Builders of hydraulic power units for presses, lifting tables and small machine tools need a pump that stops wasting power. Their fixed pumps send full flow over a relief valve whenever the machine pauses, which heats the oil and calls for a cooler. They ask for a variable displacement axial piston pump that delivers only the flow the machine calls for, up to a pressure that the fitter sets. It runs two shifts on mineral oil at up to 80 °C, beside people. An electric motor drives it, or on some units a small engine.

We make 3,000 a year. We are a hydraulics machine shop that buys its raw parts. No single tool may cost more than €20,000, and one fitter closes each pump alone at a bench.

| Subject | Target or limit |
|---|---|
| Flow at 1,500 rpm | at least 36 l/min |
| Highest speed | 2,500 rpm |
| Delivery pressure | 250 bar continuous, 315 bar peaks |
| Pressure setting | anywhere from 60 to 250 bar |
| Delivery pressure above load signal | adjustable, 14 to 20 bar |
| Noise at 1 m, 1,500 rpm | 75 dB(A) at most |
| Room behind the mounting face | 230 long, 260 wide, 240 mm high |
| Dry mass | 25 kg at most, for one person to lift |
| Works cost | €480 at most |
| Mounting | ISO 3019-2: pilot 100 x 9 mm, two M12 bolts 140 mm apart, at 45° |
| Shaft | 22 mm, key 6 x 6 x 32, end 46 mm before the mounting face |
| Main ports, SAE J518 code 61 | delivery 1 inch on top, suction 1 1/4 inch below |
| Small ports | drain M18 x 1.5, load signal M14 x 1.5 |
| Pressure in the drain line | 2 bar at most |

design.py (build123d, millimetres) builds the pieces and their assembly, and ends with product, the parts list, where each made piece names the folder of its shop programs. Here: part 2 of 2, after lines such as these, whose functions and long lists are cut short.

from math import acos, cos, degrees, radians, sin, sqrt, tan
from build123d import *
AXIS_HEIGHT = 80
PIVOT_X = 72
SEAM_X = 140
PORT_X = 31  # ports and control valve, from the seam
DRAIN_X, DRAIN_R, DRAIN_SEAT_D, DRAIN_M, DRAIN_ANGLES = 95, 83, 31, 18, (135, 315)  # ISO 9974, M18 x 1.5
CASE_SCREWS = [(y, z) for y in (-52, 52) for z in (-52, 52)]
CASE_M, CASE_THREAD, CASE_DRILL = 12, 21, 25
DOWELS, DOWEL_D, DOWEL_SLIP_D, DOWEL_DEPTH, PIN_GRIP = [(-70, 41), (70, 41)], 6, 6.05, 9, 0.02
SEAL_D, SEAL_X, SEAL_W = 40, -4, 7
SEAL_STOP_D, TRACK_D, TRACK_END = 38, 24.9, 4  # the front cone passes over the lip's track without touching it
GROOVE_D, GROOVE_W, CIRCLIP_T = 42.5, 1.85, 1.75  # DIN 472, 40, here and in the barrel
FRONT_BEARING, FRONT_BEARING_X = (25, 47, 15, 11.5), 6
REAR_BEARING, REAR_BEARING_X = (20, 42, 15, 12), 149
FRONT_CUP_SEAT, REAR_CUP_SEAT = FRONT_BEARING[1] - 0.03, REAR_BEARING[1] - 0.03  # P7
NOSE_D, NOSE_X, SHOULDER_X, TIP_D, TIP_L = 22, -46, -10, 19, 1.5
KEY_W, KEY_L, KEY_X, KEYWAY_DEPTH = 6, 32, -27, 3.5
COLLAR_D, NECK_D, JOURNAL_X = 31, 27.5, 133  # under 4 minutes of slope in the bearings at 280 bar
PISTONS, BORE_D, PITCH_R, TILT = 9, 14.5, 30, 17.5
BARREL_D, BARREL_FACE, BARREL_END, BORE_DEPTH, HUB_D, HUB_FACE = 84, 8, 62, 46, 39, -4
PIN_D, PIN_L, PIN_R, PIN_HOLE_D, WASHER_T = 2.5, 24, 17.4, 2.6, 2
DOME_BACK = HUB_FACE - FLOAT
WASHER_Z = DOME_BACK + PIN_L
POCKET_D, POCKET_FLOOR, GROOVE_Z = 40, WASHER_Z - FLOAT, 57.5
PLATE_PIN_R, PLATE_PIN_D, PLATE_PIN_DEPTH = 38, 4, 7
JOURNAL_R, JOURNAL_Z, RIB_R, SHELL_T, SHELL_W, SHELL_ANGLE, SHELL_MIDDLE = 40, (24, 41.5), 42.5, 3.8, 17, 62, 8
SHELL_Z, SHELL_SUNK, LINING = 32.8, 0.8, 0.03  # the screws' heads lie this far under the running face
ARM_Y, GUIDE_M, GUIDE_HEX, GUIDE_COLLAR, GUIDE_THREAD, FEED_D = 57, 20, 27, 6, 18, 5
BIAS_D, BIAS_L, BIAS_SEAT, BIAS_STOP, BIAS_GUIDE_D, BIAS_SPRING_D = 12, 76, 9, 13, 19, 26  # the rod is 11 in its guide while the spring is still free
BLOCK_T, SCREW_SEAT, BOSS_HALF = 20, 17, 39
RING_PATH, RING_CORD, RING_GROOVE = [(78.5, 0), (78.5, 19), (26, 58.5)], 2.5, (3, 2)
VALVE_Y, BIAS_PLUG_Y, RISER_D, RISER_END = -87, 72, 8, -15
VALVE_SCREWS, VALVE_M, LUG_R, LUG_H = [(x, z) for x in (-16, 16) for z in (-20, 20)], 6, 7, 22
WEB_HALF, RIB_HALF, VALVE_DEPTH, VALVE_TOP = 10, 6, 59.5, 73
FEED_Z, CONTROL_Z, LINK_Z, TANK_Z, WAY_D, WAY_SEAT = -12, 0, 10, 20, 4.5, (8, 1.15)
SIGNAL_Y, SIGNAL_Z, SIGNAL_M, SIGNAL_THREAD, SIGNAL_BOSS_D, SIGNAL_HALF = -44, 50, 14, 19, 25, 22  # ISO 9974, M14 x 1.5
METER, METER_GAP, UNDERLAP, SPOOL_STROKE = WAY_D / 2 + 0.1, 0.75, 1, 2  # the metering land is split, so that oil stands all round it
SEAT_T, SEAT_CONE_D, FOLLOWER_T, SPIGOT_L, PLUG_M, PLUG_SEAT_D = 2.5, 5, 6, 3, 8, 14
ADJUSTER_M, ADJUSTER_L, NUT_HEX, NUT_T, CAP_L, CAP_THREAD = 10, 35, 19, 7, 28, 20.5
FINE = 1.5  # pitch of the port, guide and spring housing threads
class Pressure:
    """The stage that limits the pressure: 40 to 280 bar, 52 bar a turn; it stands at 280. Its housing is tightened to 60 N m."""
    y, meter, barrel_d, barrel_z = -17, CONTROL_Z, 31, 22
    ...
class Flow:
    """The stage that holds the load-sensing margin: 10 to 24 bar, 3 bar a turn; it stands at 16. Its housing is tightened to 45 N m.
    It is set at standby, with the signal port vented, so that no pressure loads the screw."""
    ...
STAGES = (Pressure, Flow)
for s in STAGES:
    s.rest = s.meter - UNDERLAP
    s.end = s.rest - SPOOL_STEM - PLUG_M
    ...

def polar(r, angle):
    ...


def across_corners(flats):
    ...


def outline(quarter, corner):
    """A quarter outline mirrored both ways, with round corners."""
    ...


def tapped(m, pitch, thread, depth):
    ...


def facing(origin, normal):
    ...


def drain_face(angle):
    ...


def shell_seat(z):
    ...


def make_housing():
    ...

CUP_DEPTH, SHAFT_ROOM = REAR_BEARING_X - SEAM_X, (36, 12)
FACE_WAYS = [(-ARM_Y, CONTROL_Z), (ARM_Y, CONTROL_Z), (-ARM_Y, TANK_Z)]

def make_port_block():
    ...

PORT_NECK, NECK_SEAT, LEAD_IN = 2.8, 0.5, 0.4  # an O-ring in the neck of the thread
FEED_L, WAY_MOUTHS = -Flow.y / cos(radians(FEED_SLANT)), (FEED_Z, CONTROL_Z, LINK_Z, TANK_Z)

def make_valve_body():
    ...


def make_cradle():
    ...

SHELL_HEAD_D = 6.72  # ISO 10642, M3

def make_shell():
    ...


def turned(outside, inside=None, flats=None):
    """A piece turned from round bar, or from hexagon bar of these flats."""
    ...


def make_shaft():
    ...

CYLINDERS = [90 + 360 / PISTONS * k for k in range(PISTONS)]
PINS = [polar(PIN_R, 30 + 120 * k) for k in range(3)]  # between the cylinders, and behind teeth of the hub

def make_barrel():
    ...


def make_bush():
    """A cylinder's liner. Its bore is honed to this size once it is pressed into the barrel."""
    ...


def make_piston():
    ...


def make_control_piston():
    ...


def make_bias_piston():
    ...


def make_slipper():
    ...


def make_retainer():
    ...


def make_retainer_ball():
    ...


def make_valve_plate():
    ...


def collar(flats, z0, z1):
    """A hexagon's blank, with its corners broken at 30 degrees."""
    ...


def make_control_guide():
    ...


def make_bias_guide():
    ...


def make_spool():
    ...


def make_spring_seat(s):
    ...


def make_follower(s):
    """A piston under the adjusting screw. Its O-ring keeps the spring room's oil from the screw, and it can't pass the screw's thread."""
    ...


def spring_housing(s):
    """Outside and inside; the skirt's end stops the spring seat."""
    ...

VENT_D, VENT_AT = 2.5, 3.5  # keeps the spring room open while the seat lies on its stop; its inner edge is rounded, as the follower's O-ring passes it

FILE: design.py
def make_spring_housing(s):
    outside, inside = spring_housing(s)
    with BuildPart() as housing:
        add(turned(outside, inside, s.hexagon))
        with Locations(facing((0, s.skirt_d / 2, outside[0][1] + VENT_AT), (0, 1, 0))):
            Hole(VENT_D / 2, s.skirt_d / 2)
    return housing.part


LOCK_NUT = collar(NUT_HEX, 0, NUT_T)
CAP = collar(NUT_HEX, 0, CAP_L)[:2] + [(across_corners(NUT_HEX) + 0.2, CAP_L - 5), (NUT_HEX - 4, CAP_L - 0.5), (NUT_HEX - 7, CAP_L)]
CAP_DRILL = CAP_THREAD + 2.5


def make_lock_nut():
    return turned(LOCK_NUT, [(ADJUSTER_M, NUT_T), (ADJUSTER_M, 0)], NUT_HEX)


def make_cap():
    with BuildPart() as cap:
        add(turned(CAP, flats=NUT_HEX))
        with Locations(facing((0, 0, 0), (0, 0, -1))):
            add(tapped(ADJUSTER_M, 1.5, CAP_THREAD, CAP_DRILL), mode=Mode.SUBTRACT)
    return cap.part


# Springs: wire, outside, active coils, free and fitted length
SWING = ARM_Y * tan(radians(TILT))
BARREL_SPRING = (4, 38, 3, 60.5, GROOVE_Z - WASHER_Z - 2 * WASHER_T)
BIAS_SPRING = (3, BIAS_SPRING_D, 10, 105, SEAM_X - GUIDE_COLLAR - PIVOT_X + SWING - BIAS_SEAT)
for s in STAGES:
    s.spring = (s.wire, s.spring_d, s.coils, s.free, s.fitted)


def make_ring(bore, outside, length):
    return turned([(outside, 0), (outside, length)], [(bore, length), (bore, 0)])


def make_spring(wire, outside, coils, free, fitted):
    return make_ring(outside - 2 * wire, outside, fitted)


# Bought parts

def make_bearing(bore, outside, width, cup):
    """Cup and cone of a tapered roller bearing, the cup's back at z = 0; the cone includes its rollers"""
    small, large = (bore + outside) / 2 + 1, outside - 4
    return (turned([(outside, 0), (outside, cup)], [(large, cup), (small, 0)]),
            turned([(small - 0.1, 0), (large - 0.1, cup), (large - 3, width)], [(bore, width), (bore, 0)]))


def make_shaft_seal():
    return turned([(SEAL_D, 0), (SEAL_D, SEAL_W)], [(SEAL_D - 4, SEAL_W), (SEAL_D - 4, 2), (TRACK_D + 4, 2), (TRACK_D + 4, 6), (TRACK_D + 1, 6), (TRACK_D - 0.2, 4.5),
                                                   (TRACK_D + 1.5, 2), (TRACK_D, 0.5), (TRACK_D + 2, 0)])


def make_circlip():
    r = GROOVE_D / 2
    with BuildPart() as clip:
        with BuildSketch():
            Circle(r)
            with Locations((0, -0.6)):
                Circle(r - 3.3, mode=Mode.SUBTRACT)
            with PolarLocations(r - 3.2, 2, 254, 64):
                Circle(2.8)
                Circle(1.25, mode=Mode.SUBTRACT)
            with Locations((0, -r)):
                Rectangle(5, 12, mode=Mode.SUBTRACT)
        extrude(amount=CIRCLIP_T)
    return clip.part


def make_key():
    with BuildPart() as key:
        with BuildSketch():
            SlotOverall(KEY_L, KEY_W)
            Circle(1.5, mode=Mode.SUBTRACT)
        extrude(amount=KEY_W)
    return key.part


def socketed(profile, key, depth):
    with BuildPart() as screw:
        add(turned(profile))
        with BuildSketch(Plane.XY.offset(profile[-1][1])):
            RegularPolygon(key / 2, 6, major_radius=False)
        extrude(amount=-depth, mode=Mode.SUBTRACT)
    return screw.part


def make_screw(m, length, head_d, head_h, key):
    """A socket cap screw, or a DIN 908 plug."""
    return socketed([(m - 1.2, -length), (m, 0.6 - length), (m, 0), (head_d, 0), (head_d, head_h - m / 12), (head_d - m / 6, head_h)], key, 0.55 * m)


def make_set_screw(m, length):
    return socketed([(m - 1.2, -length), (m, 0.6 - length), (m, 0)], m / 2, 0.4 * m)


def make_shell_screw():
    return socketed([(2.4, -10), (3, -9.7), (3, -1.86), (SHELL_HEAD_D, 0)], 2, 1.2)


def make_pin(d, length):
    return turned([(0.8 * d, 0), (d, d / 10), (d, length - d / 10), (0.8 * d, length)])


def make_o_ring(bore, cord):
    return Part() + Torus((bore + cord) / 2, cord / 2)


def make_case_ring():
    with BuildPart() as ring:
        path = outline(RING_PATH, 14).wire()
        with BuildSketch(Plane(path @ 0, z_dir=path % 0)):
            Circle(RING_CORD / 2)
        sweep(path=path)
    return ring.part


if __name__ == "__main__":
    def point(x, y=0, z=0):
        return [x, y, AXIS_HEIGHT + z]

    def along(x, y=0, z=0):
        """A place whose z runs along the shaft."""
        return Pos(*point(x, y, z)) * Plane.YZ.location

    def tilted(x, y=0, z=0):
        return Pos(*point(x, y, z)) * Rot(0, 0, TILT) * Plane.YZ.location

    def valve(y, z, x=0):
        return Pos(*point(SEAM_X + PORT_X + x, VALVE_Y + y, z))

    def on_cradle(y, z=0):
        return PIVOT_X - y * tan(radians(TILT)), y, z

    pump, flip, outward = Pos(*point(0)), Rot(180, 0, 0), Rot(90, 0, 0)
    balls = [on_cradle(*polar(PITCH_R, a)) for a in CYLINDERS]
    control_ball, bias_ball = on_cradle(-ARM_Y), on_cradle(ARM_Y)
    front_cup, front_cone = make_bearing(*FRONT_BEARING)
    rear_cup, rear_cone = make_bearing(*REAR_BEARING)
    piston, slipper, shell, spool, lock_nut, cap = make_piston(), make_slipper(), make_shell(), make_spool(), make_lock_nut(), make_cap()
    case_screw, valve_screw, shell_screw, adjuster = make_screw(CASE_M, 35, 18, 12, 10), make_screw(VALVE_M, 35, 10, 6, 5), make_shell_screw(), make_set_screw(ADJUSTER_M, ADJUSTER_L)
    small_plug, dowel, push_pin, washer = make_screw(PLUG_M, PLUG_M, 12, 3, 4), make_pin(DOWEL_D, 14), make_pin(PIN_D, PIN_L), make_ring(28.1, POCKET_D - 0.2, WASHER_T)
    way_ring, circlip, bush = make_o_ring(5, 1.5), make_circlip(), make_bush()

    assembly = Compound(children=[
        pump * make_housing(),  # Housing-1
        pump * Pos(SEAM_X, 0, 0) * make_port_block(),  # Port block-1
        along(SEAM_X + RING_GROOVE[1] / 2) * make_case_ring(),  # Case O-ring-1
        *[along(SEAM_X + SCREW_SEAT, y, z) * case_screw for y, z in CASE_SCREWS],  # Case screw
        *[along(SEAM_X - 6, y, z) * dowel for y, z in DOWELS],  # Dowel
        pump * drain_face(DRAIN_ANGLES[1]).location * make_screw(DRAIN_M, 12, 23, 4, 8),  # Drain plug-1
        along(0) * make_shaft(),  # Shaft-1
        Pos(*point(KEY_X, 0, NOSE_D / 2 - KEYWAY_DEPTH)) * make_key(),  # Key-1
        along(SEAL_X) * make_shaft_seal(),  # Shaft seal-1
        along(SEAL_X - CIRCLIP_T) * circlip,  # Seal circlip-1
        along(FRONT_BEARING_X) * front_cup,  # Front bearing cup-1
        along(FRONT_BEARING_X) * front_cone,  # Front bearing cone-1
        along(REAR_BEARING_X) * flip * rear_cup,  # Rear bearing cup-1
        along(REAR_BEARING_X) * flip * rear_cone,  # Rear bearing cone-1
        along(JOURNAL_X) * make_ring(REAR_BEARING[0] + 0.1, 28, 1),  # Shim-1
        *[Pos(*point(PIVOT_X, 0, z)) * Rot(0, 0, 180 + SHELL_MIDDLE - SHELL_ANGLE / 2) * shell for z in (SHELL_Z, -SHELL_Z)],  # Shell
        *[pump * shell_seat(z) * Pos(0, 0, -SHELL_SUNK) * shell_screw for z in (SHELL_Z, -SHELL_Z)],  # Shell screw, thread lock
        Pos(*point(PIVOT_X)) * Rot(0, 0, TILT) * make_cradle(),  # Cradle-1
        along(PIVOT_X) * make_barrel(),  # Barrel-1
        *[along(PIVOT_X + BARREL_FACE, *polar(PITCH_R, a)) * bush for a in CYLINDERS],  # Cylinder bush
        *[along(*ball) * piston for ball in balls],  # Piston
        *[tilted(*ball) * slipper for ball in (*balls, control_ball, bias_ball)],  # Slipper
        tilted(PIVOT_X) * make_retainer(),  # Retainer plate-1
        along(PIVOT_X) * make_retainer_ball(),  # Retainer ball-1
        *[along(PIVOT_X + DOME_BACK, y, z) * push_pin for y, z in PINS],  # Push pin
        *[along(PIVOT_X + x) * washer for x in (WASHER_Z, GROOVE_Z - WASHER_T)],  # Spring washer
        along(PIVOT_X + WASHER_Z + WASHER_T) * make_spring(*BARREL_SPRING),  # Barrel spring-1
        along(PIVOT_X + GROOVE_Z) * circlip,  # Barrel circlip-1
        along(SEAM_X) * make_valve_plate(),  # Valve plate-1
        along(SEAM_X - 4, 0, PLATE_PIN_R) * make_pin(PLATE_PIN_D, 10),  # Plate pin-1
        along(SEAM_X, -ARM_Y) * make_control_guide(),  # Control guide-1
        along(*control_ball) * make_control_piston(),  # Control piston-1
        along(SEAM_X, ARM_Y) * make_bias_guide(),  # Bias guide-1
        along(*bias_ball) * make_bias_piston(),  # Bias piston-1
        along(bias_ball[0] + BIAS_SEAT, ARM_Y) * make_spring(*BIAS_SPRING),  # Bias spring-1
        valve(0, 0) * make_valve_body(),  # Valve body-1
        *[valve(-LUG_H, z, x) * outward * valve_screw for x, z in VALVE_SCREWS],  # Valve screw
        *[valve(-WAY_SEAT[1] / 2, z) * outward * way_ring for z in WAY_MOUTHS],  # Valve O-ring
        valve(SIGNAL_Y, SIGNAL_Z, -SIGNAL_HALF) * Rot(0, -90, 0) * make_screw(SIGNAL_M, 12, 19, 3, 6),  # Signal plug-1
        *[valve(s.y, s.end) * flip * small_plug for s in STAGES],  # Plug
        Pos(*point(SEAM_X + PORT_X, BIAS_PLUG_Y)) * Rot(-90, 0, 0) * small_plug,  # Plug-3
        *[valve(s.y, s.rest) * spool for s in STAGES],  # Spool
        valve(Pressure.y, Pressure.seat) * make_spring_seat(Pressure),  # Pressure spring seat-1
        valve(Pressure.y, Pressure.seat + SEAT_T) * make_spring(*Pressure.spring),  # Pressure spring-1
        valve(Pressure.y, Pressure.follower + FOLLOWER_T) * flip * make_follower(Pressure),  # Pressure follower-1
        valve(Pressure.y, Pressure.follower + FOLLOWER_T / 2) * make_o_ring(*Pressure.ring),  # Pressure follower O-ring-1
        valve(Pressure.y, VALVE_TOP) * Rot(0, 0, 10) * make_spring_housing(Pressure),  # Pressure spring housing-1
        valve(Pressure.y, VALVE_TOP - PORT_NECK / 2) * make_o_ring(21.2, 1.8),  # Pressure O-ring-1
        valve(Flow.y, Flow.seat) * make_spring_seat(Flow),  # Flow spring seat-1
        valve(Flow.y, Flow.seat + SEAT_T) * make_spring(*Flow.spring),  # Flow spring-1
        valve(Flow.y, Flow.follower + FOLLOWER_T) * flip * make_follower(Flow),  # Flow follower-1
        valve(Flow.y, Flow.follower + FOLLOWER_T / 2) * make_o_ring(*Flow.ring),  # Flow follower O-ring-1
        valve(Flow.y, VALVE_TOP) * Rot(0, 0, 10) * make_spring_housing(Flow),  # Flow spring housing-1
        valve(Flow.y, VALVE_TOP - PORT_NECK / 2) * make_o_ring(15, 1.8),  # Flow O-ring-1
        *[valve(s.y, s.follower + FOLLOWER_T + ADJUSTER_L) * adjuster for s in STAGES],  # Adjusting screw
        *[valve(s.y, s.top) * Rot(0, 0, 35) * lock_nut for s in STAGES],  # Lock nut
        *[valve(s.y, s.top + NUT_T) * Rot(0, 0, turn) * cap for s, turn in zip(STAGES, (35, 0))],  # Cap
    ])

    def made(material, finish, *names, **more):
        return {n: {"folder": n.lower().replace(" ", "_"), "material": material, "finish": finish, **more} for n in names}

    def thread(male, d, pitch, z0, z1, y=0):
        return {"male": male, "d": d, "pitch": pitch, "from": [0, y, z0], "to": [0, y, z1]}

    def copies(name, first, last):
        return [f"{name}-{k}" for k in range(first, last + 1)]

    def plug(m, pitch, length, finish):  # the seal lies in a groove under the head
        return {"bought": f"screw plug DIN 908 M{m}x{pitch} with FKM seal", "material": "steel", "finish": finish, "threads": [thread(True, m, pitch, 0, -length)]}

    def put(names, way, travel):
        return {"put": [names] if isinstance(names, str) else names, "from": way, "travel": travel}

    BLUE, BLACK = "#1f4fa8 paint", "blackened steel"
    X, Y, Z, FRONT, NEAR, BELOW = [1, 0, 0], [0, 1, 0], [0, 0, 1], [-1, 0, 0], [0, -1, 0], [0, 0, -1]
    NORMAL, ACROSS = [*polar(1, TILT), 0], [*polar(1, TILT + 90), 0]
    numbers = range(1, PISTONS + 1)
    stages = list(zip((1, 2), ("Pressure", "Flow"), STAGES))
    in_valve = lambda s, z: point(SEAM_X + PORT_X, VALVE_Y + s.y, z)

    def setting(k, name, s):
        """The cap comes off, the lock nut is slackened, and the screw is turned."""
        helix, off, slack = {"type": "screw", "pitch": 1.5, "at": in_valve(s, s.top), "axis": Z}, 15 * 360, 3 * 360
        screw, nut, cap = (f"{name} {part}" for part in ("screw", "nut", "cap"))
        if s is Pressure:  # its cap is fixed to the screw: they turn out with the nut between them, and the nut is run down again
            out = 360 * s.turns[1]
            return [{"name": screw, "on": "case", "moves": screw, "range": [0, out], "holds_by": [f"Lock nut-{k}", f"Adjusting screw-{k}"], **helix},
                    {"name": nut, "on": screw, "moves": nut, "range": [-out, 0], "after": {screw: out}, **helix}]
        return [{"name": screw, "on": "case", "moves": screw, "range": [360 * t for t in s.turns], "after": {cap: off, nut: slack},
                 "holds_by": [f"Lock nut-{k}", f"Adjusting screw-{k}"], **helix},
                {"name": nut, "on": screw, "moves": nut, "range": [0, off], "after": {cap: off}, "comes_out": True, **helix},
                {"name": cap, "on": screw, "moves": cap, "range": [0, off], "comes_out": True, **helix}]

    product = {
        "name": "Variable displacement axial piston pump",
        "yearly": 3000,
        "pieces": {  # the paint covers the outside only: joint faces, ports and insides stay bare
            **made("cast iron GJL-300", BLUE, "Housing"),
            **made("ductile iron GJS-600", BLUE, "Valve body", threads=[thread(False, s.m, FINE, VALVE_TOP, VALVE_TOP - 16, s.y) for s in STAGES]),
            **made("ductile iron GJS-600", BLUE, "Port block",
                   threads=[{"male": False, "d": GUIDE_M, "pitch": FINE, "from": [0, y, z], "to": [GUIDE_THREAD + 2.5, y, z]} for y, z in FACE_WAYS[:2]]),
            **made("ductile iron GJS-600", "steel", "Cradle"),
            **made("case-hardening steel 16MnCr5", "steel", "Shaft", "Spool"),
            **made("case-hardening steel 16MnCr5", "steel", "Control guide", "Bias guide",  # screwed in at 110 N m with thread lock, which also seals
                   threads=[thread(True, GUIDE_M, FINE, 3, GUIDE_THREAD)]),
            **made("nitriding steel 31CrMoV9", "steel", "Barrel", "Retainer ball"),
            **made("alloy steel 42CrMo4", "steel", "Retainer plate"),
            **made("case-hardening steel 16MnCr5", "steel", "Piston", "Control piston", "Bias piston", set=True),
            **made("bronze CuAl10", "bronze", "Slipper", "Cylinder bush"),
            **made("bronze CuSn12", "bronze", "Valve plate"),
            **made("mild steel S235", "PTFE", "Shell"),
            **made("spring steel", "steel", "Barrel spring", "Bias spring", "Pressure spring", "Flow spring"),
            **made("free-cutting steel 11SMnPb30", "steel", "Pressure spring seat", "Flow spring seat", "Pressure follower", "Flow follower"),
            **made("free-cutting steel 11SMnPb30", BLACK, "Pressure spring housing", threads=[thread(True, Pressure.m, FINE, -PORT_NECK, -14)]),
            **made("free-cutting steel 11SMnPb30", BLACK, "Flow spring housing", threads=[thread(True, Flow.m, FINE, -PORT_NECK, -14)]),
            **made("free-cutting steel 11SMnPb30", BLACK, "Lock nut", "Cap"),
            **{f"{end} bearing {ring}": {"bought": f"tapered roller bearing {code}", "material": "bearing steel", "finish": "steel"}
               for end, code in (("Front", "32005 X, 25 x 47 x 15"), ("Rear", "32004 X, 20 x 42 x 15")) for ring in ("cup", "cone")},
            "Shaft seal": {"bought": "radial shaft seal 25 x 40 x 7 FKM, pressure type BABSL, 5 bar", "material": "rubber FKM", "finish": "black rubber"},
            "Seal circlip": {"bought": "retaining ring DIN 472 40 x 1.75", "material": "spring steel", "finish": BLACK},
            "Barrel circlip": {"bought": "retaining ring DIN 472 40 x 1.75", "material": "spring steel", "finish": BLACK},
            "Key": {"bought": "parallel key DIN 6885 6 x 6 x 32", "material": "steel C45", "finish": "steel"},
            "Shim": {"bought": "shim DIN 988 20 x 28 x 1", "material": "steel", "finish": "steel"},  # its thickness is picked for 0 to 0.05 of preload
            "Spring washer": {"bought": "support washer DIN 988 S 28 x 40 x 2", "material": "steel", "finish": "steel"},
            "Push pin": {"bought": "ISO2338 2.5x24"},
            "Dowel": {"bought": "ISO2338 6x14"},
            "Plate pin": {"bought": "ISO2338 4x10"},
            "Case screw": {"bought": "ISO4762 M12x35", "finish": BLUE},
            "Valve screw": {"bought": "ISO4762 M6x35", "finish": BLUE},
            "Shell screw, thread lock": {"bought": "ISO10642 M3x10"},
            "Adjusting screw": {"bought": "ISO4026 M10x35"},
            "Drain plug": plug(DRAIN_M, FINE, 12, BLUE),
            "Signal plug": plug(SIGNAL_M, FINE, 12, BLUE),
            "Plug": plug(PLUG_M, 1, PLUG_M, BLUE),
            "Case O-ring": {"bought": "O-ring 137 x 2.5 NBR", "material": "rubber NBR", "finish": "black rubber"},
            "Valve O-ring": {"bought": "ORING 5x1.5"},
            "Pressure follower O-ring": {"bought": "ORING 14x2"},
            "Flow follower O-ring": {"bought": "ORING 8.1x1.6"},
            "Pressure O-ring": {"bought": "ORING 21.2x1.8"},
            "Flow O-ring": {"bought": "ORING 15x1.8"},
        },
        "bodies": {
            "case": ["Housing-1"],
            # The barrel and the retainer ball turn with the shaft but float on its spline, the pins slide, and the spring presses them apart
            "shaft": ["Shaft-1", "Key-1", "Front bearing cone-1", "Rear bearing cone-1", "Shim-1", "Barrel-1", "Retainer ball-1", *copies("Push pin", 1, 3),
                      *copies("Cylinder bush", 1, PISTONS), *copies("Spring washer", 1, 2), "Barrel spring-1", "Barrel circlip-1"],
            "cradle": ["Cradle-1"],
            "retainer": ["Retainer plate-1"],
            **{f"piston {k}": [f"Piston-{k}"] for k in numbers},
            **{f"slipper {k}": [f"Slipper-{k}"] for k in range(1, PISTONS + 3)},
            "control piston": ["Control piston-1"],
            "bias piston": ["Bias piston-1"],
            **{f"{name} spool": [f"Spool-{k}", f"{name} spring seat-1"] for k, name, s in stages},
            # The follower rides on the screw's tip without turning; the pressure screw's cap is fixed to it with thread lock
            **{f"{name} screw": [f"Adjusting screw-{k}", f"{name} follower-1", f"{name} follower O-ring-1", *["Cap-1"] * (s is Pressure)] for k, name, s in stages},
            **{f"{name} nut": [f"Lock nut-{k}"] for k, name, s in stages},
            "Flow cap": ["Cap-2"],
        },
        "joins": [["Front bearing cup-1", "Housing-1", "press"], ["Rear bearing cup-1", "Port block-1", "press"], ["Front bearing cone-1", "Shaft-1", "press"],
                  ["Shaft seal-1", "Housing-1", "press"], *[[f"Cylinder bush-{k}", "Barrel-1", "press"] for k in numbers],
                  ["Key-1", "Shaft-1", "press"],  # tapped in, and kept there by the coupling's hub
                  ["Seal circlip-1", "Housing-1", "snap"], ["Barrel circlip-1", "Barrel-1", "snap"],
                  *[[pin, "Port block-1", "press"] for pin in ("Dowel-1", "Dowel-2", "Plate pin-1")]],
        "joints": [
            {"name": "drive", "type": "hinge", "on": "case", "moves": "shaft", "at": point(0), "axis": X, "after": {"tilt": 0}},  # it turns at any tilt
            {"name": "tilt", "type": "hinge", "on": "case", "moves": "cradle", "at": point(PIVOT_X), "axis": Z, "range": [-TILT, 0], "holds_by": "load"},
            # Each slipper slides and spins freely on the cradle within its hole, and drags the retainer round
            {"name": "retainer", "type": "hinge", "on": "cradle", "moves": "retainer", "at": point(PIVOT_X), "axis": NORMAL},
            *[{"name": f"stroke {k}", "type": "slide", "on": "shaft", "moves": f"piston {k}", "at": point(*ball), "axis": X} for k, ball in zip(numbers, balls)],
            *[{"name": f"sole {k}", "type": "turn-slide" if k > 1 else "slide", "on": "retainer", "moves": f"slipper {k}", "at": point(PIVOT_X),
               "axis": list((Vector(ball) - Vector(PIVOT_X, 0, 0)).normalized()), **({"about": NORMAL} if k > 1 else {})} for k, ball in zip(numbers, balls)],
            {"name": "control", "type": "slide", "on": "case", "moves": "control piston", "at": point(*control_ball), "axis": X},
            {"name": "bias", "type": "slide", "on": "case", "moves": "bias piston", "at": point(*bias_ball), "axis": X},
            # These two slippers only push on the cradle's arms, held there by the bias spring
            {"name": "control sole", "type": "slide", "on": "cradle", "moves": "slipper 10", "at": point(*control_ball), "axis": ACROSS},
            {"name": "bias sole", "type": "slide", "on": "cradle", "moves": "slipper 11", "at": point(*bias_ball), "axis": ACROSS},
            # The spools are round and free to spin; each seat only rests on its spool's tip
            *[{"name": f"{name} spool", "type": "slide", "on": "case", "moves": f"{name} spool", "at": in_valve(s, s.rest), "axis": Z, "range": [0, SPOOL_STROKE]} for k, name, s in stages],
            *[joint for stage in stages for joint in setting(*stage)],
        ],
        "loops": [*[{"between": [f"piston {k}", f"slipper {k}"], "type": "ball", "at": point(*ball)} for k, ball in zip(numbers, balls)],
                  {"between": ["control piston", "slipper 10"], "type": "ball", "at": point(*control_ball)},
                  {"between": ["bias piston", "slipper 11"], "type": "ball", "at": point(*bias_ball)}],
        "stops": [{"joint": "tilt", "at": 0, "between": ["Control piston-1", "Control guide-1"]},
                  {"joint": "tilt", "at": -TILT, "between": ["Bias piston-1", "Bias guide-1"]},
                  *[{"joint": f"{name} spool", "at": 0, "between": [f"Spool-{k}", f"Plug-{k}"]} for k, name, s in stages],
                  *[{"joint": f"{name} spool", "at": SPOOL_STROKE, "between": [f"{name} spring seat-1", f"{name} spring housing-1"]} for k, name, s in stages],
                  {"joint": "Pressure screw", "at": 0, "between": ["Lock nut-1", "Pressure spring housing-1"]}],  # the cap presses the nut down
        "springs": [{"copy": "Barrel spring-1", "from": ["shaft", point(PIVOT_X + WASHER_Z + WASHER_T)], "to": ["shaft", point(PIVOT_X + GROOVE_Z - WASHER_T)]},
                    {"copy": "Bias spring-1", "from": ["bias piston", point(bias_ball[0] + BIAS_SEAT, ARM_Y)], "to": ["case", point(SEAM_X - GUIDE_COLLAR, ARM_Y)]},
                    *[{"copy": f"{name} spring-1", "from": [f"{name} spool", in_valve(s, s.seat + SEAT_T)], "to": [f"{name} screw", in_valve(s, s.follower)]} for k, name, s in stages]],
        "order": [
            put("Housing-1", Z, 10),
            put(["Front bearing cup-1", "Front bearing cone-1"], X, 150),  # the cone is pressed on the shaft, and comes in with it
            put(copies("Shell", 1, 2), X, 130),
            put(copies("Shell screw, thread lock", 1, 2), X, 130),
            put("Shaft-1", X, 200),
            put("Shaft seal-1", FRONT, 60),
            put("Seal circlip-1", FRONT, 60),
            put("Cradle-1", X, 140),
            {"group": "pistons", "steps": [  # each piston is swaged on its slipper first, and the pair is dropped through the retainer
                put("Retainer plate-1", X, 10),
                put(copies("Slipper", 1, PISTONS), [-v for v in NORMAL], 30),
                put(copies("Piston", 1, PISTONS), X, 30),
                put("Retainer ball-1", X, 70)]},
            {"group": "barrel", "steps": [
                put("Barrel-1", X, 10),
                put(copies("Cylinder bush", 1, PISTONS), FRONT, 60),
                put("Spring washer-1", X, 50), put("Barrel spring-1", X, 50), put("Spring washer-2", X, 20), put("Barrel circlip-1", X, 20),
                put(copies("Push pin", 1, 3), FRONT, 30),
                put("@pistons", FRONT, 70)]},
            put("@barrel", X, 120),
            put("Shim-1", X, 30),
            {"group": "control", "steps": [put("Control piston-1", X, 10), put("Slipper-10", FRONT, 20)]},
            {"group": "bias", "steps": [put("Bias piston-1", X, 10), put("Slipper-11", FRONT, 20)]},
            {"group": "port block", "steps": [
                put("Port block-1", X, 10),
                put(["Rear bearing cup-1", "Rear bearing cone-1"], FRONT, 30),  # the cone is slid on the shaft, against the shim
                put(["Dowel-1", "Dowel-2", "Plate pin-1", "Case O-ring-1"], FRONT, 20),
                put(["Control guide-1", "Bias guide-1"], FRONT, 30),
                put("Valve plate-1", FRONT, 70),
                put("Bias spring-1", FRONT, 60),
                put("@control", FRONT, 50), put("@bias", FRONT, 80),
                put("Plug-3", Y, 30)]},
            put("@port block", X, 120),
            put(copies("Case screw", 1, 4), X, 70),
            put("Drain plug-1", [0, *polar(1, DRAIN_ANGLES[1])], 30),
            *[{"group": f"{name} follower with ring", "steps": [put(f"{name} follower-1", Z, 10), put(f"{name} follower O-ring-1", Z, 20)]} for k, name, s in stages],
            *[{"group": f"{name} adjuster", "steps": [
                put(f"{name} spring housing-1", Z, 10), put(f"{name} O-ring-1", BELOW, 50), put(f"Adjusting screw-{k}", Z, 40),
                put(f"@{name} follower with ring", BELOW, 60), put(f"{name} spring-1", BELOW, 60)]} for k, name, s in stages],
            {"group": "valve", "steps": [
                put("Valve body-1", Z, 10),
                put(["Plug-1", "Plug-2"], BELOW, 30), put("Signal plug-1", FRONT, 30),
                put(copies("Spool", 1, 2), Z, 110),
                put(["Pressure spring seat-1", "Flow spring seat-1"], Z, 60),
                put("@Pressure adjuster", Z, 60), put("@Flow adjuster", Z, 60),
                put(copies("Lock nut", 1, 2), Z, 40),
                put("Cap-2", Z, 40),
                put(copies("Valve O-ring", 1, 4), Y, 20)]},
            put("@valve", NEAR, 30),
            put(copies("Valve screw", 1, 4), NEAR, 70),
            put("Key-1", Z, 20),
            put("Cap-1", Z, 40),  # on the test stand, with thread lock, at 280 bar on the gauge: it is the screw's inward stop
        ],
        "show": [{"move": {"drive": 720, "tilt": 0}, "seconds": 2.5, "steady": True},
                 {"move": {"drive": 1080, "Pressure spool": SPOOL_STROKE, "tilt": -TILT}, "seconds": 1.5, "steady": True},
                 {"move": {"drive": 1440, "Pressure spool": 0, "tilt": 0}, "seconds": 2, "steady": True}],
        "tolerances": {
            "Housing": {"general": "ISO 2768-mK", "datums": [[SEAM_X, 80, 0], [FRONT_BEARING_X + 5, 0, FRONT_CUP_SEAT / 2]],
                        "features": [{"at": [SEAM_X - 3, y, z], "size": "H7", "position": 0.03} for y, z in DOWELS]},
            "Port block": {"general": "ISO 2768-mK", "datums": [[0, 45, 0], [CUP_DEPTH / 2, 0, REAR_CUP_SEAT / 2]],
                           "features": [{"at": [3, y, z], "size": "H7", "position": 0.03} for y, z in DOWELS]},
        },
        "fills": [{"in": "Housing-1", "of": "mineral oil", "litres": 1.1}],
        "spec": {
            "size": [250, 234, 212], "grams": 18000, "rpm": 3000,
            "mates": [["Shaft-1", "keyed shaft 22"], ["Port block-1", "flange port 1", point(SEAM_X + PORT_X, 0, AXIS_HEIGHT), Z],
                      ["Port block-1", "flange port 1 1/4", point(SEAM_X + PORT_X, 0, -AXIS_HEIGHT), BELOW],
                      ["Housing-1", "ISO 3019-2 flange 100"], ["Housing-1", "M18x1.5"], ["Valve body-1", "M14x1.5"]],
            "loads": [{"joint": "drive", "newton_metres": 125}, {"in": "Port block-1", "bar": 280}, {"in": "Valve body-1", "bar": 280}, {"in": "Housing-1", "bar": 2}],
            "flows": [{"of": "mineral oil", "bar": 1, "in": point(SEAM_X + PORT_X, 0, 8 - AXIS_HEIGHT), "out": point(PIVOT_X + 50, *polar(PITCH_R, CYLINDERS[4])), "bore": 5},
                      {"of": "mineral oil", "bar": 280, "in": point(PIVOT_X + 50, 0, PITCH_R), "out": point(SEAM_X + PORT_X, 0, AXIS_HEIGHT - 8), "bore": 5},
                      *[{"of": "mineral oil", "bar": 280, "in": point(SEAM_X + PORT_X, 0, AXIS_HEIGHT - 8), "out": point(SEAM_X - GUIDE_COLLAR, -ARM_Y),
                         "open": {f"{name} spool": SPOOL_STROKE}, "shut": {f"{name} spool": 0}, "bore": 1} for k, name, s in stages]],
        },
        "stands": False, "mounted": ["Housing-1"], "part_of": "hydraulic power unit",
    }
